**Hand-over after the visit: table-top SCARA robot**

The customer is a specialist automation maker that sells through dealers. Its users build small assemblies by hand and want a four-axis SCARA robot for pick-and-place, light pressing and dispensing. Volume is 500 a year. It is a premium product: accuracy and service come before price.

- Reach 250 mm, stroke 150 mm, payload 3 kg. It must serve everything from 120 to 250 mm from the first axis, over 210°.
- Speed: arms 400°/s, lift 1,000 mm/s, tool rotation 1,400°/s. Repeatability ±0.02 mm.
- At the tool: 91 N steady pressing, or 1.9 N m twist, not both at once.
- It stands among fixtures, so it must know its position at switch-on. The load must not drop when power fails. An operator must be able to free the lift at the arm with the controller off.
- Existing grippers clamp on a 16 h7 round seat at least 25 mm long, with a 10 mm clear way through for vacuum.
- On the outer arm: fifteen signal wires, three 4 mm air lines, an alarm lamp, and a camera bracket that loads one fixing with 30 N.
- Tables are drilled for four M8 screws, 150 x 140 mm, with two 6 mm pins on the centre line, each 2 mm ahead of its screw row.
- Base with cable exits within 240 x 180 mm. Nothing above 700 mm. Mass up to 20 kg.
- The existing separate controller supplies 200 V AC motors, 450 W in all.
- Dry indoor benches. Dealers do the service with hand tools, and opening the arm must not lose its position.

The maker is a machining and assembly shop. It will pay for at most five dedicated forming tools, and its few fitters build in small batches.

**Design reasoning**

**1. What the brief loads hardest**

Three kilograms at full reach is 3 × 0.25² = 0.19 kg m² about the first axis. With the arms' own mass I estimate 0.45 kg m². Tool, shaft and collars weigh about 3.5 kg, or 35 N on the lift. The worst accident is a runaway at 480°/s (8.4 rad/s): ½ × 0.45 × 8.4² = 16 J into the shoulder stop.

**2. Two equal links**

Both links are 125 mm. With the elbow at ±130°, the tool comes in to 250 × cos 65° = 106 mm. Unequal links leave a larger dead circle at the same fold. The shoulder turns ±120°.

**3. No backlash in the two arm joints**

A planetary gearbox with 1 arc minute of play would move the tool 250 × 0.00029 = 0.07 mm, well over the ±0.02 mm asked. Both joints therefore get strain wave units with crossed roller bearings, size 20 at the shoulder and 17 at the elbow. The ratio is 50 to 1: at 100 to 1, 400°/s would need 6,700 rpm.

- Shoulder: 200 W motor, 0.64 N m × 50 × 0.7 = 22 N m lasting. The 56 N m peak gives 56 / 0.45 = 124 rad/s², so full speed takes about 0.07 s.
- Elbow: 100 W motor, 0.32 × 50 × 0.7 = 11 N m lasting, 33 N m peak.

The elbow motor stands on the elbow axis. A belt from the base would spare the arm 0.5 kg, but that mass costs the shoulder only 0.5 × 0.125² = 0.008 kg m², and a belt would add stretch to the joint.

**4. Lift and rotation on one shaft**

A separate screw beside a splined column needs a second column and a carriage at the end of the arm. I use one hollow 16 mm shaft with screw and spline grooves and two rotating nuts, their seats 129 mm apart. Turning the screw nut lifts it; turning both rolls it at steady height.

- Lift: lead 16 mm, 100 W, 1 to 1 belt. Thrust is 0.32 × 2π / 0.016 = 126 N, less 20 to 30 % loss. Peak belt pull is 0.96 N m / 21 mm = 46 N; a 9 mm HTD 3M belt is good for 99 N.
- Roll: 50 W, a 5 to 1 planetary gearbox, then a 20 to 60 tooth belt, 15 to 1 in all. The belt divides the gearbox's play by three. Peak pull is 3.8 N m / 28.6 mm = 133 N; 15 mm of 3GT carries 300 N.

**5. Parallel axes from a plain arm**

The first arm is an extruded 6063 box, 88 x 40 mm. An extrusion may twist, so its underside is faced together with the shoulder seat, and the elbow seat is bored with the arm lying on that face. Pressing with 91 N at full reach puts at most 91 × 0.25 = 23 N m on it at the shoulder. Taken by the floor alone (11.5 mm thick, about 65 mm net width), that is 16 MPa.

The second arm is milled from 6061 plate, 21 mm thick, with a boss 17 mm deeper at its nose. Its elbow and spline seats are bored in one set-up.

**6. Stops for a runaway**

Two hardened 12 mm posts in the base's roof meet urethane pads under the arm's tail at 122.5°. Peak drive torque gives 56 / 0.055 = 1 kN. For the 16 J runaway I estimate 7 kN, still to be tested, since the drive's own spinning parts add a few joules. It acts 14 mm above the roof: 7,000 × 14 / 170 mm³ = 580 MPa in the post, which is why the posts are hardened. The pad is then renewed. At the mouth of its 22 mm deep socket the post presses the 6063 with 7,000 / (12 × 22) × (1 + 6 × 25 / 22) = 207 MPa, above its proof stress of about 170 MPa, so the pads must be made thicker to soften the blow.

**7. The harness goes round the joints**

The motor shafts fill the reducers' centres. A hollow route would need larger units with offset motors. The 18 mm harness instead runs from the base through a 38 mm corrugated conduit to a swivel on the second arm. The swivel turns 177° each way; the motor leads twist over 250 mm of free length below it.

Four lithium cells in the base back up the absolute encoders. The cover has a slot down its tail, closed by a separate tail cover, so it lifts off past the conduit with nothing unplugged.

**8. Making 500 a year**

- Two extrusion dies: base and first arm. A cast base would need seats, sole and both ends machined too, while the die also gives foot and T-slots.
- Two moulds: cover and tail cover, ABS, 2.5 mm wall, 1.2° draft on the cover. Thermoformed, the cover would need its windows and tail slot trimmed out afterwards.
- Laser-cut steel or aluminium for panels, brackets, upper plate and top frame, with one bend at most.
- Milled 6061 for frame, the first arm's two end caps, conduit plate and motor plates. Nut housing, elbow adapter and swivel parts are turned so that related seats share a chucking.
- Nut pulleys cut from toothed stock, so no teeth are cut here.
- Bought: motors, reducers, gearbox, screw spline, belts, bearings, conduit, connectors.

**9. Assembly and service**

1. Press dowel and stop posts into the base; slide in connector and gland plates with their trunks.
2. Lower in the shoulder drive; add clamp ring and first arm.
3. Build the second arm on the bench: elbow drive, spline nut, roll drive, housing, upper plate, shaft, lift drive, harness.
4. Bolt the arms together from below; fit cover, top panel and swivel.
5. Lower the conduit plate with the battery board into the base, fit the conduit, plug in, close the panels.
6. Set the zeros with pins through the first arm, a flat on the tool seat and the upper lift stop.

The plugs at the second arm's motors, the power plugs in the base and the four encoder plugs on the battery board are coded for their axis, so a dealer cannot cross them. Encoder plugs that were all alike would rely on marked leads, and crossed encoders can make an axis run away.

**10. Check against the brief**

The model does not yet show two changes still needed: it lacks the thicker stop pads, and the roll brake with the longer shaft and the raised upper plate, lift belt and cover that go with it.

- Reach, stroke, payload: met. 125 + 125 mm; 159 mm between bumpers; 35 N against 88 N or more of lasting thrust.
- Working area: met, 106 to 250 mm over 240° at full reach. Weak spot: with both arms turned fully the same way, the shaft would strike the conduit fitting on the base. The controller must bar that zone, which lies at the back, outside the 210° asked.
- Speed: met for short moves, at 480°/s, 1,106 mm/s and 1,600°/s. The motors then turn at 4,000 rpm, and the lift's at up to 4,410 rpm when lift and roll add. That is above the 3,000 rpm at which their lasting torque makes their rated power.
- Repeatability: to be tested.
- Pressing 91 N: to be tested. The drive gives 88 to 100 N and the shaft's weight adds 5 N, so it hangs on about 70 % efficiency.
- Twist 1.9 N m: 0.16 × 15 × 0.8 = 1.9, so it hangs on 80 % efficiency. To be tested.
- Position at switch-on: met, by absolute encoders whose cells last up to 2.4 Ah / 0.03 mA = 80,000 h, or 9 years. The cells are changed with the controller on.
- No drop: not met yet. The brake holds 126 N at the screw nut, but the roll axis has none, and the load tries to screw the shaft round with 35 × 0.016 / 2π = 0.09 N m. Only roll friction holds that, which is too unsure above hands: the roll motor must get a spring-applied brake before release, and the upper plate, lift belt and cover must be raised to clear the longer motor, and the shaft lengthened to match. How the harness and the new brake's lead run in the taller arm has still to be worked out. The lift's brake also acts through the lift belt, which then carries 0.09 / 0.021 = 4 N of its 99 N.
- Release at the arm: met, by a switch on the arm. Fed from the controller's cabinet, it could be dead with the controller off, and the lift could not be freed. Each robot therefore comes with a 24 V, 1 A supply unit that stands beside the controller, has its own mains plug and a 1.2 Ah battery, and feeds only this switch. The brake takes 6 / 24 = 0.25 A, so the battery alone can free the lift for up to 1.2 / 0.25 = 4.8 hours.
- Gripper seat: met, 16 h7, 28 mm long, 11 mm bore. Three shallow spline grooves and a 0.5 mm deep flat interrupt its surface.
- Wires, air, lamp: met, with 15 wires, three 4 mm tubes and a red lamp. Harness life in the swivel is to be tested; 177° is close to the leads' rated 180°.
- Bracket load 30 N: met, 30 / 8.8 mm² = 3.4 MPa in an M4 stud, and at most 30 × 13 / 31 mm³ = 13 MPa in the top frame, 13 mm from its post; its DC01 steel yields at 140 MPa or more.
- Table pattern: met, four M8 clearance holes at 150 x 140 mm and two 6 H7 holes on the centre line, each 2 mm ahead of its row.
- Size: base met, 210 x 160 mm with glands. The shaft's top reaches 630 mm, or 666 mm once the arm is raised for a roll brake 36 mm long, like the lift's; how high the conduit then bows when the arms fold is to be tested.
- Mass: met at an estimated 17.1 kg. The roll brake, 0.24 kg if like the lift's, and the taller arm should leave it under 18 kg.
- Supply: met, 200 + 100 + 100 + 50 = 450 W at 200 V.
- Hand tools: met, hexagon keys open the covers and free the drives.
- Dry benches: met, the body is mainly painted aluminium, painted steel and ABS.
- Opening the arm: met, as no plug is pulled. A belt change still means zeroing that axis again.
- Forming tools: met, four.
- Price: not costed.

design.py (build123d, millimetres) builds the pieces and their assembly, and ends with product, the parts list, where each made piece names the folder of its shop programs. Its other words: bodies: what moves as one, the first standing still; joins: how the copies of a body hold; joints: a tree, each at 0 in the pose drawn; stops: copies that meet at the end of a range; couples: gears, screws, belts and cables; cables: drawn only; order: each copy with the way it comes from, and how far; show: about six seconds of the product at work; stands: false if it is held, hung or bolted down; mounted: what a wall, door or bench holds; slings: cloth or cord fast to two bodies; yearly: how many are made in a year; spec: the ratings, loads, sizes and flows of such a product; drives: what moves each axis; tools: tool points with their payload; unit: two parts of one bought reducer or screw; tolerances: datums, sizes and fits that matter, by piece. Part 1 of 4:

FILE: design.py
"""Four-axis table-top SCARA robot: 250 mm reach, 150 mm stroke, 3 kg."""
import math
from collections import namedtuple

from build123d import *


UP, DOWN = (Align.CENTER, Align.CENTER, Align.MIN), (Align.CENTER, Align.CENTER, Align.MAX)
LEAD_IN, FIT, CLOSE_FIT = 0.5, 0.02, 0.01  # chamfer at a seat's mouth; play of a pilot in its seat, and of those that centre the elbow's wave generator

# ---------------------------------------------------------------- screws and holes
PITCH = {3: 0.5, 4: 0.7, 5: 0.8, 6: 1}  # ISO 261 coarse
CLEARANCE = {3: 3.4, 4: 4.5, 5: 5.5, 6: 6.6, 8: 9}  # ISO 273 medium
COUNTERBORE = {3: 6, 4: 7.5, 5: 11, 6: 11}  # that for M5 takes a washer
CAP_HEAD = {3: (5.5, 2.5), 4: (7, 3), 5: (8.5, 4), 6: (10, 5), 8: (13, 6)}  # ISO 4762: head, key
WASHER = {4: (4.3, 9, 0.8), 5: (5.3, 10, 1), 6: (6.4, 12, 1.6), 8: (8.4, 16, 1.6)}  # ISO 7089: bore, outside, thickness
TOOTHED_WASHER = {3: (3.2, 6, 0.4), 4: (4.3, 8, 0.5)}  # DIN 6798 A
SPRING_WASHER = (4.1, 7.6, 0.9)  # DIN 127 B M4
BUTTON_HEAD = {3: (5.7, 1.65, 2), 4: (7.6, 2.2, 2.5)}  # ISO 7380: head, height, key
SUNK_HEAD = 2.24  # ISO 10642: head over thread
DOWEL_D, DOWEL_L, DOWEL_LEAD, DOWEL_PRESS, DOWEL_PLAY = 4, 10, 0.63, 0.02, 0.02  # ISO 8734; one clocks each face of both reducers
REAM_STOCK, PIN_ZONE, FLANGE_PLAY = 0.2, 0.025, 0.06  # a flange's pin lies far from its pilot, and has more play
Holes = namedtuple("Holes", "kind face at d depth through pitch step", defaults=(False, 0, 0))


def face(normal, at):
    """A face of a piece, square to an axis; points on it are given as (x, y), (y, z) or (x, z)."""
    return normal, at


def spots(holes):
    """The mouth of each hole, its z pointing out of the piece."""
    (sign, axis), at = holes.face
    normal = Vector(*[float(sign + "1") * (axis == name) for name in "XYZ"])
    return [Plane({"X": (at, u, v), "Y": (u, at, v), "Z": (u, v, at)}[axis], z_dir=normal).location for u, v in holes.at]


def tapped(on, at, d, depth, through=False, pitch=None):
    return Holes("tap", on, at, d, depth, through, pitch or PITCH[d])


def clear(on, at, thread, depth, counterbore=0):
    return Holes("clear", on, at, thread, depth, True, step=counterbore)


def sunk(on, at, thread, depth):
    return Holes("sunk", on, at, thread, depth, True)


def plain(on, at, d, depth, through=True):
    return Holes("plain", on, at, d, depth, through)


def seat(on, at, d, depth, through=False):
    """A bored H7 seat with its lead-in."""
    return Holes("seat", on, at, d, depth, through)


def reamed(on, at, d, depth, through=False):
    return Holes("ream", on, at, d, depth, through)


def dowel_seat(on, at):
    """The hole that half a dowel is pressed into."""
    return reamed(on, [at], DOWEL_D - DOWEL_PRESS, DOWEL_L / 2)


def dowel_hole(on, at, play=DOWEL_PLAY):
    """The hole in a bought unit that slides over the other half."""
    return plain(on, [at], DOWEL_D + play, DOWEL_L / 2 + 1, False)


def core_depth(holes):
    return holes.depth + (0 if holes.through else 0.6 if holes.kind == "ream" else 2 * holes.pitch)


def cut(*patterns):
    """Takes patterns of holes out of the piece that is being built."""
    for holes in patterns:
        with Locations(*spots(holes)):
            d = CLEARANCE[holes.d] if holes.kind in ("clear", "sunk") else holes.d
            Cylinder(d / 2, holes.depth, align=DOWN, mode=Mode.SUBTRACT)
            if holes.kind == "tap" and not holes.through:
                Cylinder((d - holes.pitch) / 2, core_depth(holes), align=DOWN, mode=Mode.SUBTRACT)
            if holes.kind == "ream" and not holes.through:
                Cylinder(round(d - REAM_STOCK, 1) / 2, core_depth(holes), align=DOWN, mode=Mode.SUBTRACT)
            if holes.step:
                Cylinder(COUNTERBORE[holes.d] / 2, holes.step, align=DOWN, mode=Mode.SUBTRACT)
            if holes.kind == "sunk":
                head = SUNK_HEAD * holes.d / 2
                Cone(1, head, head - 1, align=DOWN, mode=Mode.SUBTRACT)
            if holes.kind == "seat":
                Cone(d / 2 - LEAD_IN, d / 2 + LEAD_IN, 2 * LEAD_IN, align=DOWN, mode=Mode.SUBTRACT)


def heads(holes, lift=0):
    """Where the screws of a pattern bear."""
    return [spot * Pos(0, 0, lift - holes.step) for spot in spots(holes)]


def polar(radius, angle, centre=(0, 0)):
    return centre[0] + radius * math.cos(math.radians(angle)), centre[1] + radius * math.sin(math.radians(angle))


def ring(d, count, first=0, centre=(0, 0)):
    return [polar(d / 2, first + k * 360 / count, centre) for k in range(count)]


def both_sides(*points):
    return [(x, side * y) for x, y in points for side in (1, -1)]


def turned(*profile, mode=Mode.ADD):
    """Revolves a profile of (diameter, z) about z in the piece that is being built."""
    with BuildSketch(Plane.XZ) as section:
        Polygon(*[(d / 2, z) for d, z in profile], align=None)
    revolve(section.sketch, Axis.Z, mode=mode)


def hexagon(across, z, height, mode=Mode.ADD):
    with BuildSketch(Plane.XY.offset(z)) as section:
        RegularPolygon(across / 2, 6, major_radius=False)
    extrude(section.sketch, height, mode=mode)


# ---------------------------------------------------------------- axes
LINK_1, LINK_2 = 125, 125
ELBOW_ANGLE = 29.5
SHOULDER_RANGE, ELBOW_RANGE, ROLL_RANGE = 120, 130, 360
SHOULDER_STOP, ELBOW_STOP = 122.5, 132
CENTRE, NOSE = (0, 0), (-LINK_2, 0)

# ---------------------------------------------------------------- bought drives
Motor = namedtuple("Motor", "axis frame pilot pilot_h circle screw screws flange shaft shaft_l rotor stator brake encoder sockets")  # sockets: how far off the middle, and which way the plugs' leads leave
SHOULDER_MOTOR = Motor("Shoulder", 60, 50, 3, 70, 5, 4, 6, 14, 30, 32, 62, 0, 23, None)
ELBOW_MOTOR = Motor("Elbow", 40, 30, 2.5, 46, 4, 2, 5, 8, 25, 20, 54, 0, 20, (-6, -1))
LIFT_MOTOR = ELBOW_MOTOR._replace(axis="Lift", brake=36, sockets=(-6, 1))
ROLL_MOTOR = ELBOW_MOTOR._replace(axis="Roll", stator=40, sockets=(6, -1))
SHAFT_FLAT, SHAFT_STEP, STEP_PROUD = 0.5, 2, 0.5  # a motor's shaft has two flats, and a shoulder just proud of the pilot
LEAD_BOX, SOCKET_PROUD = (10, 5.5, 10), 3  # where a lead leaves the shoulder's motor: wide, proud, high; the others have sockets
Reducer = namedtuple("Reducer", "flange flange_t pilot body length output cup circle bolts out_circle out_bolts out_screw out_dowel hub hub_l set_z hub_top end_screw")
SHOULDER_REDUCER = Reducer(93, 10, 56, 72, 38, 52, 50.8, 82, 8, 32, 8, 6, 45, 26, 11, -6, 13, 5)  # size 20
ELBOW_REDUCER = Reducer(79, 10, 48, 63, 39, 44, 43.2, 71, 6, 27, 6, 5, 36, 19, 8, -2, 8, 3)  # size 17
REDUCER_RATIO, REDUCER_PILOT_H, OUTPUT_PROUD, OUTPUT_T, OUTPUT_SUNK, CAM_H = 50, 3, 3, 12, 2, 8
SHOULDER_DOWEL, ELBOW_DOWEL = polar(SHOULDER_REDUCER.circle / 2, 180), polar(ELBOW_REDUCER.circle / 2, 0)
SHOULDER_OUTPUT_DOWEL, ELBOW_OUTPUT_DOWEL = (polar(unit.out_dowel / 2, 180 / unit.out_bolts) for unit in (SHOULDER_REDUCER, ELBOW_REDUCER))
O_CORD, O_GROOVE_W, O_GROOVE_H = 1.5, 2, 1.15
GEARBOX_RATIO, GEARBOX_L, GEARBOX_SHAFT, GEARBOX_SHAFT_L, GEARBOX_STEP_Z, GEARBOX_SET_Z = 5, 46, 10, 24, 3, -37
RUN = 0.06  # play inside the bought units

# ---------------------------------------------------------------- connectors and harness
Housing = namedtuple("Housing", "length width")  # no plug enters a socket of another kind
POWER_HOUSING, BRAKE_HOUSING, ENCODER_HOUSING, USER_HOUSING = Housing(12, 10), Housing(11, 11), Housing(13, 8), Housing(26, 9)
MOTOR_HOUSINGS = POWER_HOUSING, BRAKE_HOUSING, ENCODER_HOUSING
CODES, CODE_X, CODE_RIB = {"Roll": (1, -1), "Lift": (-1, -1), "Shoulder": (-1, 1), "Elbow": (1, 1)}, 1.5, 1.2  # nor one of another axis: each has its rib in another place
BAY_WALL, BAY_KEY, BAY_DEPTH, BAY_PITCH, BAY_PANEL, BAY_ABOVE, BAY_BELOW, BAY_PLAY = 1, 1.5, 5.5, 13, 3, 7, 14, 0.2  # the base's sockets snap into 3 mm sheet from behind
PLUG_NOSE, PLUG_HEAD, PLUG_BOOT, PLUG_PLAY = 5, 7, 1.5, 0.1
LATCH_W, LATCH_BARB, LATCH_ENDS, LATCH_PIVOT = 4, 0.45, (-2.5, -1), (2.5, 3.3)
BUNDLE_D, TIE_W, TIE_T, TIE_HEAD, TIE_DROP = 18, 4.8, 1.3, (5.6, 8, 7.9), 4.2  # the whole harness is tied under the conduit plate
CORE_D, CORE_AT, CORE_BEND = 12, polar(3, 290), 35  # the motors' leads and the earth make a core of their own in it
CORE_DROP, CORE_JOGS, CORE_TIE_Z = (6, -35.5), ((491, 472), (395, 355)), 325  # in the second arm it steps aside, drops past the lift belt, and is tied to the foot of a post
TIE_BRACKET_T, TIE_BRACKET_BEND, TIE_FLANGE, TIE_FLANGE_W, TONGUE_W, TONGUE_L, TONGUE_HEAD = 2, 2, (15, 23.5), 46, 7, 12, (11, 2.8)
SWIVEL_SCREWS = ring(54, 4, 45)
TIE_SCREWS = [point for point in SWIVEL_SCREWS if point[0] > 0]
TIE_HOLES = clear(face("-Z", -TIE_BRACKET_T), TIE_SCREWS, 3, TIE_BRACKET_T)

# ---------------------------------------------------------------- base
BASE_FRONT, BASE_REAR, BASE_W, BASE_H, BASE_R = -58, 118, 120, 197, 3
FOOT_W, FOOT_T, FOOT_R = 160, 10, 3
FOOT_SCREW_L = 25  # it reaches into a steel table
BASE_WALL, BASE_ROOF, BASE_ROOM_R = 14, 25, 4
T_SLOT_Z, T_SLOT_MOUTH, T_SLOT_LIP, T_SLOT_W, T_SLOT_DEPTH = (57, 72), 3.3, 1.6, 5.8, 4.2  # for ISO 4032 M3 nuts, 5.5 across flats
FOOT_HOLES = clear(face("+Z", FOOT_T), both_sides((-43, 70), (107, 70)), 8, FOOT_T)
SOLE_HOLES = reamed(face("-Z", 0), [(-45, 0), (105, 0)], 6, 8)  # H7, for a round and a diamond pin in the table
SHOULDER_Z = 185  # the reducer's seat
PASS_ROUND, PASS_SQUARE, PASS_R = 73, 62, 6  # the motor goes in here
BASE_TOP = face("+Z", BASE_H)
SHOULDER_SEAT = seat(BASE_TOP, [CENTRE], SHOULDER_REDUCER.flange + FIT, BASE_H - SHOULDER_Z)
SHOULDER_BOLTS = ring(SHOULDER_REDUCER.circle, SHOULDER_REDUCER.bolts, 22.5)
SHOULDER_TAPS = tapped(face("+Z", SHOULDER_Z), SHOULDER_BOLTS, 5, SHOULDER_Z - BASE_H + BASE_ROOF, True)
BASE_DOWEL_SEAT = dowel_seat(face("+Z", SHOULDER_Z), SHOULDER_DOWEL)
LEAD_NOTCH = plain(face("+Z", SHOULDER_Z), [(37.5, 0)], 16, SHOULDER_TAPS.depth)  # the motor's leads pass here as it goes in
ZERO_PIN, SHOULDER_ZERO, ELBOW_ZERO = 5, (-52, -12), 55  # a pin through the first arm holds it square to the base, or the second arm straight, while that encoder is zeroed
BASE_ZERO_HOLE = reamed(BASE_TOP, [(SHOULDER_ZERO[1], -SHOULDER_ZERO[0])], ZERO_PIN, 10)
BASE_TOP_TAPS = tapped(BASE_TOP, both_sides((50, 25)), 5, 10)  # for the user's brackets
STOP_POST_RADIUS, STOP_POST_ANGLE, STOP_POST_H = 55, 154, 23
STOP_POST_D, STOP_POST_L, STOP_POST_LEAD = 12, 45, 2.5  # ISO 8734
STOP_SOCKETS = seat(BASE_TOP, both_sides(polar(STOP_POST_RADIUS, STOP_POST_ANGLE)), STOP_POST_D - DOWEL_PRESS, STOP_POST_L - STOP_POST_H)  # these take the blow
STOP_VENTS = plain(face("+Z", BASE_H - STOP_SOCKETS.depth), STOP_SOCKETS.at, 5, BASE_ROOF - STOP_SOCKETS.depth)  # they let the air out, and a drift in
BASE_FLOOR = face("+Z", BASE_WALL)
BASE_EARTH_TAP = tapped(BASE_FLOOR, [(20, -17)], 4, BASE_WALL, True)  # for the trunk's earth core, on bare metal
CONNECTOR_ENDS, CONNECTOR_PLATE_W, CONNECTOR_TOP, CONNECTOR_BEND, CONNECTOR_SCREWS = (-33, 0), 84, 60, 3, both_sides((-8, 20))  # an angle that faces the front panel
BAY_Z, MOTOR_BAYS_Y, BRAKE_BAY_Y, USER_BAY_Y = 40, 1, -33, 34
CONNECTOR_TAPS = tapped(BASE_FLOOR, CONNECTOR_SCREWS, 4, BASE_WALL, True)
CONNECTOR_HOLES = clear(face("+Z", BASE_WALL + BAY_PANEL), CONNECTOR_SCREWS, 4, BAY_PANEL)
CONNECTOR_EARTH_TAP = tapped(face("-X", CONNECTOR_ENDS[0]), [(MOTOR_BAYS_Y, 54)], 4, BAY_PANEL, True)  # for the harness's earth lead
RING_D, RING_BORE, RING_H, RING_FOOT, RING_RIM = 94.5, 72.6, 18, (92.8, 2.5), (92.3, 24.5)  # its foot enters the reducer's seat; its rim hides the screws' heads
RING_HOLES = clear(face("+Z", RING_H), SHOULDER_BOLTS, 5, RING_H)

PANEL_W, PANEL_T, PANEL_EDGE, PANEL_R, PANEL_SCREW_Y = 108, 2, 2, 3, 50
GLAND_PLATE_T, GLAND_PLATE_TOP, PANEL_GAP = 4, 64, 0.5
FRONT_SCREWS = [(side * PANEL_SCREW_Y, z) for z in (8, 99, 190) for side in (1, -1)]
GLAND_SCREWS = [(side * PANEL_SCREW_Y, z) for z in (8, 57) for side in (1, -1)]
REAR_SCREWS = [(side * PANEL_SCREW_Y, z) for z in (72, 166) for side in (1, -1)]
FRONT_TAPS = tapped(face("-X", BASE_FRONT), FRONT_SCREWS, 3, 8)
REAR_TAPS = tapped(face("+X", BASE_REAR), GLAND_SCREWS + REAR_SCREWS, 3, 8)
FRONT_HOLES, REAR_HOLES = (clear(face("+Z", PANEL_T), at, 3, PANEL_T) for at in (FRONT_SCREWS, REAR_SCREWS))
GLAND_FACE = face("+Z", GLAND_PLATE_T)
GLAND_HOLES = clear(GLAND_FACE, GLAND_SCREWS, 3, GLAND_PLATE_T)
MOTOR_GLAND, ENCODER_GLAND, BRAKE_GLAND, USER_GLAND = (33, 26), (2, 26), (-8, 51), (20, 51)
LARGE_GLANDS = tapped(GLAND_FACE, [MOTOR_GLAND, ENCODER_GLAND], 20, GLAND_PLATE_T, True, 1.5)  # EN 60423 M20
SMALL_GLANDS = tapped(GLAND_FACE, [BRAKE_GLAND, USER_GLAND], 16, GLAND_PLATE_T, True, 1.5)  # EN 60423 M16
AIR_THREAD, AIR_PITCH, AIR_TUBE, AIR_ABOVE, AIR_BELOW = 10, 15, 4, 13, 14
BASE_AIR = tapped(GLAND_FACE, [(-28, 22 + k * AIR_PITCH) for k in range(3)], AIR_THREAD, GLAND_PLATE_T, True, 1)

CONDUIT_X, FITTING_THREAD, FITTING_PITCH, FITTING_STUD, FITTING_BORE = 94, 32, 1.5, 11, 26  # EN 60423 M32
NOTCH_X, NOTCH_W, NOTCH_LEDGE, NOTCH_R, CONDUIT_PLATE_T = 63, 92, 4, 6.5, 16
CONDUIT_PLATE_W, CONDUIT_PLATE_Z = NOTCH_W - 0.2, BASE_H - CONDUIT_PLATE_T
SIDE_SCREW_X, SIDE_SCREW_Z = (97, 112), 190.5
SIDE_HOLES = [clear(face(way, side * BASE_W / 2), [(x, SIDE_SCREW_Z) for x in SIDE_SCREW_X], 4, (BASE_W - NOTCH_W) / 2) for way, side in (("+Y", 1), ("-Y", -1))]
SIDE_TAPS = [tapped(face(way, side * CONDUIT_PLATE_W / 2), [(x - CONDUIT_X, SIDE_SCREW_Z - CONDUIT_PLATE_Z) for x in SIDE_SCREW_X], 4, 12.5) for way, side in (("+Y", 1), ("-Y", -1))]
CONDUIT_TAP = tapped(face("+Z", CONDUIT_PLATE_T), [CENTRE], FITTING_THREAD, CONDUIT_PLATE_T, True, FITTING_PITCH)
BRACKET_SCREWS = both_sides((-10, 30))  # from the conduit's axis
BRACKET_TAPS, TIE_TAPS = tapped(face("-Z", 0), BRACKET_SCREWS, 4, 9.5), tapped(face("-Z", 0), TIE_SCREWS, 3, 11)

ADAPTER_1_D, ADAPTER_1_T, ADAPTER_1_R, ADAPTER_1_CIRCLE = 72, 20, 6, 64
ADAPTER_1_SEATS = [seat(face("+Z", ADAPTER_1_T), [CENTRE], SHOULDER_REDUCER.pilot + FIT, REDUCER_PILOT_H + 0.5), seat(face("-Z", O_GROOVE_H), [CENTRE], SHOULDER_MOTOR.pilot + FIT, ADAPTER_1_T - O_GROOVE_H - REDUCER_PILOT_H - 0.5, True)]
ADAPTER_1_GROOVE = plain(face("-Z", 0), [CENTRE], SHOULDER_MOTOR.pilot + 2 * O_GROOVE_W, O_GROOVE_H, False)  # the motor hangs under the grease: an O-ring closes its face
ADAPTER_1_HOLES = clear(face("-Z", 0), ring(ADAPTER_1_CIRCLE, 4), 3, ADAPTER_1_T, 6.5)
ADAPTER_1_TAPS = tapped(face("-Z", 0), ring(SHOULDER_MOTOR.circle, 4, 45), 5, 11.5)

# board bracket and battery board, measured down from the conduit plate
BRACKET_T, BRACKET_BEND, BRACKET_W, BRACKET_H, BRACKET_X, BRACKET_FLANGE, BRACKET_BAY = 3, 3, 83, 124, -26, 24, 28
BOARD_W, BOARD_H, BOARD_T, BOARD_R, BOARD_DROP, BOARD_LIFT = 82, 84, 1.6, 2, 80, 8
BOARD_SCREWS = [(x, y) for x in (-36.5, 36.5) for y in (-37.5, 37.5)]
BOARD_HOLES = plain(face("+Z", BOARD_T), BOARD_SCREWS, 3.2, BOARD_T)
BRACKET_FACE = face("+X", BRACKET_X + BRACKET_T)
STANDOFF_TAPS = tapped(BRACKET_FACE, [(x, y - BOARD_DROP) for x, y in BOARD_SCREWS], 3, BRACKET_T, True)
GROMMET_SIZE, GROMMET_R, GROMMET_DROP = (56, 24), 8, 23.5  # the leads pass here with their plugs on
BRACKET_HOLES = clear(face("-Z", -BRACKET_T), BRACKET_SCREWS, 4, BRACKET_T)
CELL_D, CELL_L, HOLDER_W, HOLDER_L, HOLDER_FLOOR = 14.5, 50.5, 16.8, 57, 1.5  # IEC 60086 AA, largest size
CHANNEL_X, CELL_Y, PLUG_X, PLUG_Y, TRUNK_Y = [-27, -9, 9, 27], 2, [-24, -8, 8, 24], 36, -39  # no lead crosses the cells
HOLDER_PEGS, PEG_D = [(-6, -23.25), (6, 23.25)], 2.4
PEG_HOLES = plain(face("+Z", BOARD_T), [(x + u, CELL_Y + v) for x in CHANNEL_X for u, v in HOLDER_PEGS], PEG_D + 0.2, BOARD_T)
PLUG_SIZE, TRUNK_SIZE = (13.9, 4.5, 8), (33.9, 9.6, 4.8)

# ---------------------------------------------------------------- first arm
ARM_Z, ARM_H, ARM_OVER = 221, 40, 41
SEAT_BAND = 0.02  # plus or minus, from the shoulder's seat to the elbow's; both are cut from the faced underside, which makes the two axes parallel
ARM_SIDE = [(41, 0), (44, 11), (44, 27), (41, 36), (35, ARM_H)]  # half width, height
ARM_ROOM_W, ARM_FLOOR, ARM_ROOF, ARM_ROOM_R = 60, 14, 7, 4
ARM_ENDS = (-LINK_1 - ARM_OVER, ARM_OVER)
ELBOW_AT, ARM_TOP, ARM_BOTTOM = (-LINK_1, 0), face("+Z", ARM_H), face("-Z", 0)
ACCESS_D, ACCESS_CAP_D, ACCESS_CAP_T, ACCESS_SCREWS, SPOT_DEPTH = 45, 62, 3, ring(53, 4, 45), 0.5
ARM_SHOULDER_SEAT = seat(ARM_BOTTOM, [CENTRE], SHOULDER_REDUCER.output + FIT, OUTPUT_SUNK)
ARM_ELBOW_SEAT = seat(face("+Z", ARM_FLOOR), [ELBOW_AT], ELBOW_REDUCER.output + FIT, OUTPUT_SUNK)
ARM_WELLS = [plain(ARM_TOP, [CENTRE], ACCESS_CAP_D + 0.8, ACCESS_CAP_T, False), plain(ARM_TOP, [CENTRE], ACCESS_D, ARM_H - ARM_FLOOR + SPOT_DEPTH, False),
             plain(ARM_TOP, [ELBOW_AT], ELBOW_REDUCER.body + 2, ARM_H - ARM_FLOOR, False)]
ARM_SHOULDER_HOLES = clear(face("+Z", ARM_FLOOR - SPOT_DEPTH), ring(SHOULDER_REDUCER.out_circle, SHOULDER_REDUCER.out_bolts), 6, ARM_FLOOR - SPOT_DEPTH)
ARM_ELBOW_HOLES = clear(ARM_BOTTOM, ring(ELBOW_REDUCER.out_circle, ELBOW_REDUCER.out_bolts, 0, ELBOW_AT), 5, ARM_FLOOR, 6.2)
ARM_DOWEL_SEATS = [dowel_seat(face("-Z", OUTPUT_SUNK), SHOULDER_OUTPUT_DOWEL), dowel_seat(face("+Z", ARM_FLOOR - OUTPUT_SUNK), (ELBOW_OUTPUT_DOWEL[0] - LINK_1, -ELBOW_OUTPUT_DOWEL[1]))]
ACCESS_TAPS = tapped(face("+Z", ARM_H - ACCESS_CAP_T), ACCESS_SCREWS, 3, ARM_ROOF - ACCESS_CAP_T, True)
ACCESS_HOLES = sunk(face("+Z", ACCESS_CAP_T), ACCESS_SCREWS, 3, ACCESS_CAP_T)
ZERO_HOLES = reamed(ARM_TOP, [SHOULDER_ZERO, (ELBOW_ZERO - LINK_1, 0)], ZERO_PIN, ARM_H, True)
BUFFER_AT, BUFFER_Y, BUFFER_D, BUFFER_L, BUFFER_STUD = (-32, 33.5), 39.5, 12, 12, (5, 7)
BUFFER_FACES = [plain(face(way, side * ARM_SIDE[1][0]), [BUFFER_AT], BUFFER_D + 1, ARM_SIDE[1][0] - BUFFER_Y, False) for way, side in (("+Y", 1), ("-Y", -1))]
BUFFER_TAPS = [tapped(face(way, side * BUFFER_Y), [BUFFER_AT], BUFFER_STUD[0], BUFFER_STUD[1] + 0.7) for way, side in (("+Y", 1), ("-Y", -1))]
CAP_T, CAP_CROWN, CAP_R, CAP_SPIGOT, CAP_SCREWS = 16, 6, 5, 5, [(side * 29, 7) for side in (1, -1)]
SPIGOT_PLAY = 0.5  # each side, for the extruded hollow and the powder coat
CAP_TAPS = tapped(face("-X", ARM_ENDS[0]), CAP_SCREWS, 4, 10)
CAP_HOLES = clear(face("+X", CAP_T), CAP_SCREWS, 4, CAP_T, 8)
TAIL_SCREWS, TAIL_DOWELS, TAIL_DOWEL = [(side * 24, 7.5) for side in (1, -1)], [(side * 37, 13) for side in (1, -1)], (6, 20, 1.2)  # they take the shoulder stop's blow
TAIL_TAPS, TAIL_HOLES = tapped(face("+X", ARM_ENDS[1]), TAIL_SCREWS, 6, 14.5), clear(face("+X", CAP_T), TAIL_SCREWS, 6, CAP_T, 9)
TAIL_DOWEL_SEATS = reamed(face("+X", ARM_ENDS[1]), TAIL_DOWELS, TAIL_DOWEL[0] - DOWEL_PRESS, TAIL_DOWEL[1] / 2)
TAIL_DOWEL_HOLES = reamed(face("+X", CAP_T), TAIL_DOWELS, TAIL_DOWEL[0] + DOWEL_PLAY, CAP_T, True)
DOG_RADIUS, DOG_H, PAD_W, PAD_T, PAD_H = 48, 20, 10, 12, 18  # the stop under the tail cap, and the pad on each of its ends, which takes 16 J in 7 mm, at 7 kN
DOG_ANGLE = STOP_POST_ANGLE - SHOULDER_STOP - math.degrees(math.asin((STOP_POST_D / 2 + PAD_T) / STOP_POST_RADIUS))

# ---------------------------------------------------------------- screw-spline and belts
SHAFT_D, SHAFT_BORE, SHAFT_L, SHAFT_Z, LEAD = 16, 11, 426, 182, 16
TOOL_FLAT, TOOL_FLAT_ANGLE = 20, 30  # the roll axis is zeroed by this flat
TOOL_SEAT_L, HELIX_FROM, GROOVE_W, GROOVE_DEPTH, SPLINE_ANGLES = 28, 176, 2.4, 0.8, (90, 210, 330)
COLLAR_D, COLLAR_H, COLLAR_SLIT, COLLAR_SCREW_X, COLLAR_SEAT_Y, COLLAR_TURNS = 35, 16, 1.6, 12.5, 4.5, (125, 30)
BUMPER_D, BUMPER_T = 30, 5
COLLAR_HOLE = clear(face("+Y", COLLAR_SEAT_Y), [(COLLAR_SCREW_X, COLLAR_H / 2)], 4, COLLAR_SEAT_Y - COLLAR_SLIT / 2)
COLLAR_TAP = tapped(face("+Y", -COLLAR_SLIT / 2), COLLAR_HOLE.at, 4, 13.5, True)
NUT_RING_D, NUT_RING_L, NUT_FLANGE_D, NUT_FLANGE_T, NUT_CIRCLE, NUT_PROUD = 48, 15, 64, 6, 56, 16
Nut = namedtuple("Nut", "d length circle")
SCREW_NUT, SPLINE_NUT = Nut(32, 40, 25), Nut(36, 50, 28)
BELT_PITCH, BELT_BACK, BELT_LAND, BELT_PLAY = 3, 0.8, 0.38, 1.3
Form = namedtuple("Form", "name depth root_r flank tip_r tooth")  # a pulley's groove; the belt's tooth is drawn in straight lines
HTD_3M = Form("HTD 3M", 1.28, 0.88, 6, 0.3, [(0.2, 1.18), (0.62, 0.94), (0.86, 0.45), (0.93, 0)])  # good for 11 N a mm of width
GT_3 = Form("3GT", 1.14, 0.85, 9, 0.25, [(0.2, 1.08), (0.6, 0.85), (0.83, 0.42), (0.92, 0)])  # good for 20 N a mm of width
Belt = namedtuple("Belt", "form width teeth nut_teeth motor_teeth hub_l")
LIFT_BELT, ROLL_BELT = Belt(HTD_3M, 9, 156, 44, 44, 7.5), Belt(GT_3, 15, 85, 60, 20, 6)
PULLEY_SPACER = (8.2, 12, 6)  # between the lift motor's shoulder and its pulley
PULLEY_FLANGE_T, PULLEY_HUB_D = 1.2, 18
PULLEY_BORE, LIFT_PULLEY_H, LIFT_PULLEY_SUNK, LIFT_PULLEY_HUB, ROLL_PULLEY_H, ROLL_PULLEY_SUNK = 17, 17, 3, (37, 4), 16.5, 6.5
LIFT_PULLEY_SEAT, ROLL_PULLEY_SEAT = seat(face("-Z", 0), [CENTRE], SCREW_NUT.d + FIT, LIFT_PULLEY_SUNK), seat(face("-Z", 0), [CENTRE], SPLINE_NUT.d + FIT, ROLL_PULLEY_SUNK)
LIFT_PULLEY_HOLES = clear(face("+Z", LIFT_PULLEY_H), ring(SCREW_NUT.circle, 6), 3, LIFT_PULLEY_H - LIFT_PULLEY_SUNK, 3.5)
ROLL_PULLEY_HOLES = clear(face("+Z", ROLL_PULLEY_H), ring(SPLINE_NUT.circle, 6), 3, ROLL_PULLEY_H - ROLL_PULLEY_SUNK)


def pitch_radius(teeth):
    return teeth * BELT_PITCH / (2 * math.pi)


def belt_run(belt):
    """Distance between the pulleys, and the slant of the two free runs."""
    big, small, apart = pitch_radius(belt.nut_teeth), pitch_radius(belt.motor_teeth), 100
    for _ in range(20):
        slant = math.asin((big - small) / apart)
        apart = (belt.teeth * BELT_PITCH - big * (math.pi + 2 * slant) - small * (math.pi - 2 * slant)) / (2 * math.cos(slant))
    return apart, slant


def belt_phases(belt):
    """How far the nut's and the motor's pulley are turned to mesh with the belt."""
    apart, slant = belt_run(belt)
    top = 90 - math.degrees(slant)
    return (top + 180 / belt.nut_teeth) % (360 / belt.nut_teeth), (top + (apart * math.cos(slant) / BELT_PITCH - 0.5) * 360 / belt.motor_teeth) % (360 / belt.motor_teeth)


LIFT_X, ROLL_X = (belt_run(belt)[0] - LINK_2 for belt in (LIFT_BELT, ROLL_BELT))

# ---------------------------------------------------------------- second arm
NOSE_R, TAIL_X, TAIL_R = 44, 26, 51.5
FRAME_Z, FRAME_SIDE, FRAME_T, FRAME_LIP, FRAME_BLEND = 270, 16, 21, 3, 9
FRAME_TOP_Z = FRAME_Z + FRAME_T
BOSS_D, BOSS_H, BOSS_EDGE, BOSS_FLOOR, BOSS_ROOM = 58, 17, 0.5, 2.5, 38
LUG_W, LUG_BLEND = 14, 8.5  # behind the boss, a lug each side meets the first arm's buffer squarely
FRAME_TOP, FRAME_BOTTOM = face("+Z", FRAME_T), face("-Z", 0)
ELBOW_SUNK, ADAPTER_2_FLOOR = 2, 11
ADAPTER_2_D, ADAPTER_2_T, ADAPTER_2_SPIGOT, ADAPTER_2_SCREWS = 63, 12, 5, ring(56, 4, 20)
ADAPTER_2_HOLES = clear(face("+Z", ADAPTER_2_T), ADAPTER_2_SCREWS, 3, ADAPTER_2_T)
ADAPTER_2_TAPS = tapped(face("+Z", ADAPTER_2_T), ring(ELBOW_MOTOR.circle, 2, 135), 4, 8.2)
ELBOW_BOLTS = ring(ELBOW_REDUCER.circle, ELBOW_REDUCER.bolts, 30)
HOUSING_SCREWS = both_sides(polar(35.75, 85), polar(35.75, 150))
MOTOR_PLATE_SIZE, MOTOR_PLATE_T, MOTOR_PLATE_R, MOTOR_SLOTS, SLOT_TRAVEL = (42, 62), 6, 8, both_sides((-12, 26), (12, 26)), 3
MOTOR_PLATE_SEAT = seat(face("+Z", MOTOR_PLATE_T), [CENTRE], ELBOW_MOTOR.pilot + FIT, MOTOR_PLATE_T, True)
MOTOR_PLATE_TAPS = tapped(face("+Z", MOTOR_PLATE_T), ring(ELBOW_MOTOR.circle, 4, 45), 4, MOTOR_PLATE_T, True)
STANDOFF_L, WASHER_T = 30, WASHER[4][2]
REAR_POSTS, FRONT_POSTS, POST_FOOT = both_sides((36, 36.5)), both_sides((-61, 28)), (7.8, 8)
EAR_ENDS, EAR_Y, EAR_BLEND, JACK_L, JACK_PILLAR_D = (-1, 6), 40.5, 5.5, 12, 8  # a screw in each ear of a motor plate pushes on a post to tension the belt
JACK_Y, JACK_TIP = REAR_POSTS[0][1], REAR_POSTS[0][0] + POST_FOOT[0] / 2 - LIFT_X
JACK_TAPS = tapped(face("+X", EAR_ENDS[1] + 0.5), [(side * JACK_Y, MOTOR_PLATE_T / 2) for side in (1, -1)], 3, EAR_ENDS[1] - EAR_ENDS[0] + 1, True)
FRAME_POCKET, FRAME_POCKET_AT, FRAME_POCKET_DEPTH, POCKET_R = (40, 36), (-62, 0), 15, 8
FRAME_WELLS = [plain(FRAME_TOP, [CENTRE], ELBOW_REDUCER.flange + 1, FRAME_T - ADAPTER_2_FLOOR, False), plain(FRAME_TOP, [NOSE], BOSS_ROOM, FRAME_T + BOSS_H - BOSS_FLOOR, False)]
FRAME_SEATS = [seat(FRAME_TOP, [NOSE], NUT_RING_D + FIT, NUT_RING_L + 1), seat(face("+Z", ADAPTER_2_FLOOR), [CENTRE], ELBOW_REDUCER.pilot + CLOSE_FIT, ADAPTER_2_FLOOR, True)]
FRAME_RECESS = plain(FRAME_BOTTOM, [CENTRE], ELBOW_REDUCER.flange + 0.6, ELBOW_SUNK, False)
FRAME_SHAFT_HOLE = plain(face("-Z", -BOSS_H), [NOSE], SHAFT_D + 2, BOSS_FLOOR)
FRAME_ELBOW_HOLES = clear(face("+Z", ADAPTER_2_FLOOR), ELBOW_BOLTS, 4, ADAPTER_2_FLOOR - ELBOW_SUNK)
FRAME_HOUSING_HOLES = clear(FRAME_BOTTOM, [(x - LINK_2, y) for x, y in HOUSING_SCREWS], 4, FRAME_T, 4.5)
FRAME_NUT_TAPS = tapped(FRAME_TOP, ring(NUT_CIRCLE, 6, 30, NOSE), 4, 11.5)
FRAME_ADAPTER_TAPS = tapped(face("+Z", ADAPTER_2_FLOOR), ADAPTER_2_SCREWS, 3, ADAPTER_2_FLOOR - ELBOW_SUNK, True)
FRAME_STANDOFF_TAPS = tapped(FRAME_TOP, [(ROLL_X + x, y) for x, y in MOTOR_SLOTS], 4, 11.5)
FRAME_PILLAR_TAPS = tapped(FRAME_TOP, both_sides((ROLL_X + JACK_TIP - JACK_PILLAR_D / 2, JACK_Y)), 4, 9.5)
FRAME_POST_TAPS = tapped(FRAME_TOP, REAR_POSTS, 5, 11.5)
FRAME_DOWEL_SEAT = dowel_seat(face("-Z", ELBOW_SUNK), ELBOW_DOWEL)
FRAME_ZERO_HOLE = reamed(FRAME_BOTTOM, [(ELBOW_ZERO, 0)], ZERO_PIN, 10)
FRAME_EARTH_TAP = tapped(FRAME_TOP, [(-28, -39.5)], 4, 8)  # on bare metal
JIG_HOLES_X, JIG_HOLES_Z, JIG_TAP = (-78, -50), 9, tapped(face("+Z", 0), [CENTRE], 3, 6)  # in both sides, for the zeroing jig

UPPER_Z, UPPER_T = 414, 6
UPPER_TOP_Z, HOUSING_H = UPPER_Z + UPPER_T, UPPER_Z - FRAME_TOP_Z
HOUSING_SKIRT_D, HOUSING_SKIRT_H, HOUSING_D, HOUSING_CONE, HOUSING_ROOM, HOUSING_CHAMBER_H, HOUSING_HEAD = 79, 32, 66, 8, 58, 29, 18
HOUSING_WINDOW = (52, 40)  # the roll belt runs through here, and is changed through here
HOUSING_FOOT_TAPS = tapped(face("-Z", 0), HOUSING_SCREWS, 4, 10)
HOUSING_HEAD_TAPS = tapped(face("+Z", HOUSING_H), ring(NUT_CIRCLE, 6, 30), 4, 10)
UPPER_FACE = face("+Z", UPPER_T)
UPPER_NOSE_R, UPPER_R, UPPER_WINDOW, UPPER_WINDOW_X, UPPER_FORK = 33.5, 5.5, (65, 43), -50.5, (LIFT_X - 23, 43)  # the roll motor and its leads pass the window
UPPER_SIDE = [(-LINK_2, UPPER_NOSE_R), (14, UPPER_NOSE_R), (24, 42), (44, 42), (62, 30)]
UPPER_SCALLOP_R = 9  # the harness passes here
UPPER_SEAT = seat(UPPER_FACE, [NOSE], NUT_RING_D + 2 * FIT, UPPER_T, True)
UPPER_NUT_HOLES = clear(UPPER_FACE, ring(NUT_CIRCLE, 6, 30, NOSE), 4, UPPER_T)
UPPER_POST_HOLES, UPPER_POST_TAPS = clear(UPPER_FACE, REAR_POSTS, 5, UPPER_T), tapped(UPPER_FACE, FRONT_POSTS, 5, UPPER_T, True)
UPPER_MOTOR_TAPS = tapped(UPPER_FACE, [(LIFT_X + x, y) for x, y in MOTOR_SLOTS], 4, UPPER_T, True)
BELT_GUARD_SIDE, BELT_GUARD_T, BELT_GUARD_R = [(-52, 39), (26, 39), (26, 31), (62, 31)], 2, 3  # keeps the slack leads and tubes off the lift belt
GUARD_NOTCH_R, EDGE_STRIP_WALL, EDGE_STRIP_GRIP = 11, 1, 3  # the harness is laid into an open, lined notch outside the belt's loop
BELT_GUARD_HOLES = clear(face("+Z", BELT_GUARD_T), both_sides((-46, 27.5)) + [(11, 27.5), (-13, -27.5)], 4, BELT_GUARD_T)
KEY_HOLES = plain(face("+Z", BELT_GUARD_T), [(LIFT_X + x, y) for x, y in MOTOR_SLOTS], 6, BELT_GUARD_T)  # over the motor plate's screws
UPPER_GUARD_TAPS = tapped(UPPER_FACE, BELT_GUARD_HOLES.at, 4, UPPER_T, True)

COVER_Z, COVER_H, DECK_H, COVER_WALL, COVER_DRAFT = 286.5, 222, 182, 2.5, 1.2
NOSE_STEP, FLANK_STEP, COVER_EDGE_R, DECK_EDGE_R, SCOOP_R, DECK_HOLE = 3.5, 2.5, 3.2, 3.5, 32, 38
BROW = [(-175, 92), (-120, 175), (-56, 230)]  # the sloping front: x, height
FLANK = [(-87, 0), (-85, 44), (-30, 126), (90, 217)]  # the edge of the raised flank: x, height
DECK_SLEEVE_H, DECK_SLEEVE_WALL = 16, 1.6  # a sleeve under the deck keeps fingers from the belt
OPENING_FRONT, OPENING_W, OPENING_R = -58, 66, 4
DECK_SCREWS, RIM_SCREWS = both_sides((-LINK_2, NUT_CIRCLE / 2)), both_sides((53, 29.5))
DECK_HOLES = clear(face("+Z", DECK_H), DECK_SCREWS, 3, COVER_WALL)
RIM_HOLES = clear(face("+Z", COVER_H), RIM_SCREWS, 3, COVER_WALL)
TAIL_SLOT_X, TAIL_SLOT_W = 50, 50  # the cover lifts off past the conduit by this slot, which the tail cover closes
TAIL_COVER_SWEEP, TAIL_COVER_H, TAIL_COVER_JOG, TAIL_COVER_END_DRAFT = 88, COVER_H - COVER_EDGE_R, 209.5, 0.05
TAIL_COVER_SCREW_ANGLE, TAIL_COVER_SCREW_Z = 38, (15, 100, 185)
INSERT_D, INSERT_L, INSERT_FLANGE, INSERT_KNURL = 4, 2.4, (5.5, 0.6), 0.08  # pressed in from inside
INSERT_HOLE, TAIL_COVER_HOLE = plain(face("+Z", 0), [CENTRE], INSERT_D, COVER_WALL + 1), clear(face("+Z", COVER_WALL), [CENTRE], 3, COVER_WALL + 1)
INSERT_TAP = tapped(face("+Z", INSERT_L), [CENTRE], 3, INSERT_L + INSERT_FLANGE[1], True)

TOP_T, TOP_PLAY = 4, 0.5  # the top panel lies flush in the cover's opening, and stays on the arm when the cover comes off
TOP_FACE_Z = COVER_Z + COVER_H
TOP_Z, TOP_FACE = TOP_FACE_Z - TOP_T, face("+Z", TOP_T)
TOP_FRAME_T, TOP_FRAME_FRONT, TOP_FRAME_INSET, TOP_FRAME_R, TOP_WINDOW, SWITCH_WAY = 4, -67, 8.1, 3, (114, 48), (26, 58)  # under the cover
TOP_FRAME_Z, TOP_FRAME_FACE = TOP_Z - TOP_FRAME_T, face("+Z", TOP_FRAME_T)
SPACERS, TOP_SCREWS = both_sides((-48, 28)), both_sides((1, 28))
TOP_POST_HOLES = sunk(TOP_FRAME_FACE, FRONT_POSTS + REAR_POSTS, 4, TOP_FRAME_T)
TOP_PANEL_TAPS, TOP_RIM_TAPS = tapped(TOP_FRAME_FACE, SPACERS + TOP_SCREWS, 4, TOP_FRAME_T, True), tapped(TOP_FRAME_FACE, RIM_SCREWS, 3, TOP_FRAME_T, True)
Post = namedtuple("Post", "length stud stud_l thread thread_l foot", defaults=(None,))
POST_FLATS = 8
POST_CORNER = POST_FLATS / math.sqrt(3)
CORE_TIE_AT = (REAR_POSTS[1][0] - POST_CORNER - CORE_D / 2, REAR_POSTS[1][1])
FRAME_POST = Post(HOUSING_H, 5, 10, 5, 12)
PANEL_POST = Post(TOP_FRAME_Z - UPPER_TOP_Z, 5, 13, 4, 10, POST_FOOT)
CUSHION_D, CUSHION_T, CUSHION_SQUEEZED = 7, 2, TOP_T - COVER_WALL  # rubber washers under the cover's screws take up the heights of the stacks
COVER_POST = Post(COVER_Z + DECK_H - COVER_WALL - CUSHION_SQUEEZED - UPPER_TOP_Z - NUT_FLANGE_T, 4, 20, 3, 8)
SWIVEL_X, SWIVEL_D, SWIVEL_H, SWIVEL_ROOM, SWIVEL_FOOT = 32, 63, 46.5, 45, (60, 5)
BEARING_D, BEARING_OD, BEARING_W, BEARING_PLAY = 35, 47, 7, 0.15  # 6807
SLEEVE_BORE, SLEEVE_SHOULDER, SLEEVE_HEAD, SLEEVE_HEAD_Z, SLEEVE_FLANGE, SLEEVE_FLANGE_T, SLEEVE_TAIL = 27, 38.5, 44, 27.5, 52, 2.5, 3.5
SLEEVE_TOP, SLEEVE_THREAD_L, SLEEVE_RELIEF = SWIVEL_H + 0.5 + SLEEVE_FLANGE_T, 13, (33, 4)
SLEEVE_FLATS, SLEEVE_FLAT_ENDS, SLEEVE_SET_Z, SLEEVE_SET_L = 41, (33, 45), 42, 4  # a spanner holds the sleeve while its elbow is tightened; a set screw locks it
SLEEVE_SET_TAP = tapped(face("+Y", SLEEVE_FLATS / 2), [(0, SLEEVE_SET_Z)], 3, (SLEEVE_FLATS - FITTING_THREAD) / 2 + 1, True)
CIRCLIP_T, CIRCLIP_W, CIRCLIP_GROOVE, CIRCLIP_SLOT = 1.5, 2.3, 33.9, 1.6  # snap ring SW 35: it has no ears to rub on the outer ring
SWIVEL_TAPS = tapped(face("-Z", 0), SWIVEL_SCREWS, 3, 9.5)
SOCKET_X, SOCKET_CUT, SOCKET_SCREWS = -50, (11, 28), 33.3  # D-sub DA-15
SWITCH_AT, SWITCH_CUT, LAMP_AT, SPACER_L = (-17, -23), (13.7, 8.5), (-15, 10), 12
SWITCH_PANEL, SWITCH_RELIEF, SWITCH_DEPTH, SWITCH_TABS, SWITCH_TAB_L = 2, (21, 15, 3.5), 10.5, (0, 5), 6  # it snaps into 2 mm at most, so the panel is thinned round it
TOP_SWIVEL_HOLES = clear(face("-Z", 0), [(SWIVEL_X + x, y) for x, y in SWIVEL_SCREWS], 3, TOP_T)
TOP_SPACER_HOLES, TOP_SCREW_HOLES = clear(TOP_FACE, SPACERS, 4, TOP_T), clear(TOP_FACE, TOP_SCREWS, 4, TOP_T)
TOP_SOCKET_TAPS = tapped(TOP_FACE, both_sides((SOCKET_X, SOCKET_SCREWS / 2)), 3, TOP_T, True)
TOP_AIR_TAPS = tapped(TOP_FACE, [(-34, k * AIR_PITCH) for k in (1, 0, -1)], AIR_THREAD, TOP_T, True, 1)
TOP_LAMP_TAP = tapped(TOP_FACE, [LAMP_AT], AIR_THREAD, TOP_T, True, 1)

# ---------------------------------------------------------------- conduit
CONDUIT_D, CONDUIT_ROOT, CONDUIT_BORE, RIB_PITCH = 38, 33.5, 30, 5.3
FITTING_D, SOCKET_D, SOCKET_DEPTH, FITTING_H, FITTING_ROOM, CLIP_H = 43, 47, 24, 53, 34, 7
CLIP_LIP, PAWL_W, RELEASE_SLOT = 1.5, 12, (7, 9, 1.3)  # the elbow's lip ahead of its clip; the straight fitting's is one rib longer
ELBOW_RISE, ELBOW_REACH, ELBOW_NECK = 31, 58, 22
CONDUIT_STRAIGHT, CONDUIT_BENDS = 93, (145, 260, 150)
ELBOW_BEND, ELBOW_THROAT = 35, 25  # the harness's bend, and the elbow's rounded way for it
FITTING_Z = TOP_FACE_Z + SLEEVE_TOP
SWIVEL_AT = polar(SWIVEL_X, ELBOW_ANGLE, ELBOW_AT)
CONDUIT_SPAN = math.dist(SWIVEL_AT, (CONDUIT_X, 0))
CONDUIT_ANGLE = math.degrees(math.atan2(-SWIVEL_AT[1], CONDUIT_X - SWIVEL_AT[0]))

# ================================================================ base
def base_section():
    with BuildSketch() as section:
        Rectangle(BASE_W, BASE_H, align=(Align.CENTER, Align.MIN))
        fillet(section.vertices().group_by(Axis.Y)[-1], BASE_R)
        Rectangle(FOOT_W, FOOT_T, align=(Align.CENTER, Align.MIN))
        with Locations((0, BASE_WALL)):
            RectangleRounded(BASE_W - 2 * BASE_WALL, BASE_H - BASE_WALL - BASE_ROOF, BASE_ROOM_R, align=(Align.CENTER, Align.MIN), mode=Mode.SUBTRACT)
        with Locations(*[(side * BASE_W / 2, z) for side in (1, -1) for z in T_SLOT_Z]):
            Rectangle(2 * T_SLOT_DEPTH, T_SLOT_MOUTH, mode=Mode.SUBTRACT)
        with Locations(*[(side * (BASE_W - T_SLOT_LIP - T_SLOT_DEPTH) / 2, z) for side in (1, -1) for z in T_SLOT_Z]):
            Rectangle(T_SLOT_DEPTH - T_SLOT_LIP, T_SLOT_W, mode=Mode.SUBTRACT)
        fillet([v for v in section.vertices() if abs(v.Y - FOOT_T) < 0.01], 1)
    return section.sketch


def round_and_square(d, side, corner):
    with BuildSketch() as outline:
        Circle(d / 2)
        RectangleRounded(side, side, corner)
        fillet([v for v in outline.vertices() if abs(math.hypot(v.X, v.Y) - d / 2) < 0.01 and abs(max(abs(v.X), abs(v.Y)) - side / 2) < 0.01], corner + 1)
    return outline.sketch


def notch(width):
    with BuildSketch() as outline:
        with Locations((NOTCH_X, 0)):
            RectangleRounded(BASE_REAR - NOTCH_X + 2 * NOTCH_R, width, NOTCH_R, align=(Align.MIN, Align.CENTER))
    return outline.sketch


def foot_plan():
    with BuildSketch() as outline:
        with Locations((BASE_FRONT, 0)):
            RectangleRounded(BASE_REAR - BASE_FRONT, FOOT_W, FOOT_R, align=(Align.MIN, Align.CENTER))
    return outline.sketch


def make_base_body():
    with BuildPart() as base:
        extrude(Plane.YZ.offset(BASE_FRONT) * base_section(), BASE_REAR - BASE_FRONT, dir=(1, 0, 0))
        extrude(foot_plan(), BASE_H, mode=Mode.INTERSECT)
        extrude(Pos(0, 0, BASE_H) * round_and_square(PASS_ROUND, PASS_SQUARE, PASS_R), -BASE_ROOF, mode=Mode.SUBTRACT)
        extrude(Pos(0, 0, BASE_H) * notch(NOTCH_W), -CONDUIT_PLATE_T, mode=Mode.SUBTRACT)
        extrude(Pos(0, 0, BASE_H) * notch(NOTCH_W - 2 * NOTCH_LEDGE), -BASE_ROOF, mode=Mode.SUBTRACT)
        cut(SHOULDER_SEAT, SHOULDER_TAPS, BASE_DOWEL_SEAT, LEAD_NOTCH, STOP_SOCKETS, STOP_VENTS, BASE_ZERO_HOLE, BASE_TOP_TAPS)
        cut(FOOT_HOLES, SOLE_HOLES, BASE_EARTH_TAP, CONNECTOR_TAPS, FRONT_TAPS, REAR_TAPS, *SIDE_HOLES)
    return base.part


def conduit_plate_outline():
    with BuildSketch() as outline:
        with Locations((BASE_REAR - CONDUIT_X - 0.1, 0)):
            Rectangle(BASE_REAR - NOTCH_X - 0.3, CONDUIT_PLATE_W, align=(Align.MAX, Align.CENTER))
        fillet(outline.vertices().group_by(Axis.X)[0], NOTCH_R + 0.5)
    return outline.sketch


def make_conduit_plate():
    with BuildPart() as plate:
        extrude(conduit_plate_outline(), CONDUIT_PLATE_T)
        cut(CONDUIT_TAP, BRACKET_TAPS, TIE_TAPS, *SIDE_TAPS)
    return plate.part


def panel(low, high, thickness, *patterns):
    with BuildPart() as sheet:
        with BuildSketch():
            with Locations((0, low)):
                RectangleRounded(PANEL_W, high - low, PANEL_R, align=(Align.CENTER, Align.MIN))
        extrude(amount=thickness)
        cut(*patterns)
    return sheet.part


def make_front_panel():
    return panel(PANEL_EDGE, BASE_H - PANEL_EDGE, PANEL_T, FRONT_HOLES)


def make_rear_cover():
    return panel(GLAND_PLATE_TOP + PANEL_GAP, BASE_H - PANEL_EDGE, PANEL_T, REAR_HOLES)


def make_gland_plate():
    return panel(PANEL_EDGE, GLAND_PLATE_TOP, GLAND_PLATE_T, GLAND_HOLES, LARGE_GLANDS, SMALL_GLANDS, BASE_AIR)


def make_shoulder_adapter():
    with BuildPart() as adapter:
        extrude(round_and_square(ADAPTER_1_D, SHOULDER_MOTOR.frame, ADAPTER_1_R), ADAPTER_1_T)
        cut(ADAPTER_1_GROOVE, *ADAPTER_1_SEATS, ADAPTER_1_HOLES, ADAPTER_1_TAPS)
    return adapter.part


def bush(d, bore, height, edge=LEAD_IN):
    turned((bore + 2 * edge, 0), (d - 2 * edge, 0), (d, edge), (d, height - edge), (d - 2 * edge, height), (bore + 2 * edge, height), (bore, height - edge), (bore, edge))


RING_EDGE = 0.3
RING_OUTSIDE = [(RING_FOOT[0] - 2 * LEAD_IN, 0), (RING_FOOT[0], LEAD_IN), RING_FOOT, (RING_D, RING_FOOT[1] + LEAD_IN), (RING_D, RING_RIM[1] - RING_EDGE), (RING_D - 2 * RING_EDGE, RING_RIM[1])]
RING_INSIDE = [RING_RIM, (RING_RIM[0], RING_H), (RING_BORE + 2 * LEAD_IN, RING_H), (RING_BORE, RING_H - LEAD_IN), (RING_BORE, LEAD_IN), (RING_BORE + 2 * LEAD_IN, 0)]


def make_shoulder_ring():
    with BuildPart() as clamp_ring:
        turned(*RING_OUTSIDE, *RING_INSIDE)
        cut(RING_HOLES)
    return clamp_ring.part


def make_board_bracket():
    with BuildPart() as bracket:
        with BuildSketch(Plane.XZ) as side:
            inner, tip = BRACKET_X + BRACKET_T, BRACKET_X + BRACKET_FLANGE
            Polygon((BRACKET_X, 0), (BRACKET_X, -BRACKET_H), (inner, -BRACKET_H), (inner, -BRACKET_T), (tip, -BRACKET_T), (tip, 0), align=None)
            fillet(side.vertices().sort_by_distance((inner, -BRACKET_T, 0))[0], BRACKET_BEND)
            fillet(side.vertices().sort_by_distance((BRACKET_X, 0, 0))[0], BRACKET_BEND + BRACKET_T)
        extrude(amount=BRACKET_W / 2, both=True)
        Cylinder(BRACKET_BAY / 2, BRACKET_T, align=DOWN, mode=Mode.SUBTRACT)  # the harness passes here
        with BuildSketch(Plane.YZ.offset(BRACKET_X)):
            with Locations((0, -GROMMET_DROP)):
                RectangleRounded(*GROMMET_SIZE, GROMMET_R)
        extrude(amount=BRACKET_T, mode=Mode.SUBTRACT)
        cut(BRACKET_HOLES, STANDOFF_TAPS)
    return bracket.part


def make_tie_bracket():
    """A tongue beside the harness, for its tie; z = 0 is the face that it hangs from."""
    inner, outer, (head_w, head_l) = BUNDLE_D / 2, BUNDLE_D / 2 + TIE_BRACKET_T, TONGUE_HEAD
    with BuildPart() as bracket:
        with BuildSketch(Plane.XZ) as side:
            Polygon((inner, 0), (inner, -TONGUE_L), (outer, -TONGUE_L), (outer, -TIE_BRACKET_T), (TIE_FLANGE[1], -TIE_BRACKET_T), (TIE_FLANGE[1], 0), align=None)
            fillet(side.vertices().sort_by_distance((outer, -TIE_BRACKET_T, 0))[0], TIE_BRACKET_BEND)
            fillet(side.vertices().sort_by_distance((inner, 0, 0))[0], TIE_BRACKET_BEND + TIE_BRACKET_T)
        extrude(amount=TONGUE_W / 2, both=True)
        with Locations((TIE_FLANGE[0], 0, 0)):
            Box(TIE_FLANGE[1] - TIE_FLANGE[0], TIE_FLANGE_W, TIE_BRACKET_T, align=(Align.MIN, Align.CENTER, Align.MAX))
        with Locations((inner, 0, -TONGUE_L)):
            Box(TIE_BRACKET_T, head_w, head_l, align=(Align.MIN, Align.CENTER, Align.MIN))
        cut(TIE_HOLES)
    return bracket.part


def bay_width(housing, bays):
    return housing.width + (bays - 1) * BAY_PITCH


def socket_windows():
    """The connector plate's windows, as (y, z)."""
    with BuildSketch() as windows:
        for y, housing, bays in ((MOTOR_BAYS_Y, POWER_HOUSING, len(CODES)), (BRAKE_BAY_Y, BRAKE_HOUSING, 1), (USER_BAY_Y, USER_HOUSING, 1)):
            with Locations((y, BAY_Z)):
                RectangleRounded(bay_width(housing, bays) + BAY_PLAY, housing.length + BAY_PLAY, 0.3)
    return windows.sketch


def make_connector_plate():
    (front, toe), inner, top = CONNECTOR_ENDS, CONNECTOR_ENDS[0] + BAY_PANEL, BASE_WALL + BAY_PANEL
    with BuildPart() as plate:
        with BuildSketch(Plane.XZ) as side:
            Polygon((front, BASE_WALL), (toe, BASE_WALL), (toe, top), (inner, top), (inner, CONNECTOR_TOP), (front, CONNECTOR_TOP), align=None)
            fillet(side.vertices().sort_by_distance((inner, top, 0))[0], CONNECTOR_BEND)
            fillet(side.vertices().sort_by_distance((front, BASE_WALL, 0))[0], CONNECTOR_BEND + BAY_PANEL)
        extrude(amount=CONNECTOR_PLATE_W / 2, both=True)
        extrude(Plane.YZ.offset(front) * socket_windows(), BAY_PANEL, dir=(1, 0, 0), mode=Mode.SUBTRACT)
        cut(CONNECTOR_HOLES, CONNECTOR_EARTH_TAP)
    return plate.part


def make_battery_board():
    with BuildPart() as board:
        with BuildSketch():
            RectangleRounded(BOARD_W, BOARD_H, BOARD_R)
        extrude(amount=BOARD_T)
        cut(BOARD_HOLES, PEG_HOLES)
    return board.part


# ================================================================ first arm
def arm_outline():
    with BuildSketch() as outline:
        Polygon(*ARM_SIDE, *[(-y, z) for y, z in reversed(ARM_SIDE)], align=None)
        fillet(outline.vertices(), 2)
    return outline.sketch


def arm_room(play=0):
    with BuildSketch() as room:
        with Locations((0, ARM_FLOOR + play)):
            RectangleRounded(ARM_ROOM_W - 2 * play, ARM_H - ARM_FLOOR - ARM_ROOF - 2 * play, ARM_ROOM_R, align=(Align.CENTER, Align.MIN))
    return room.sketch
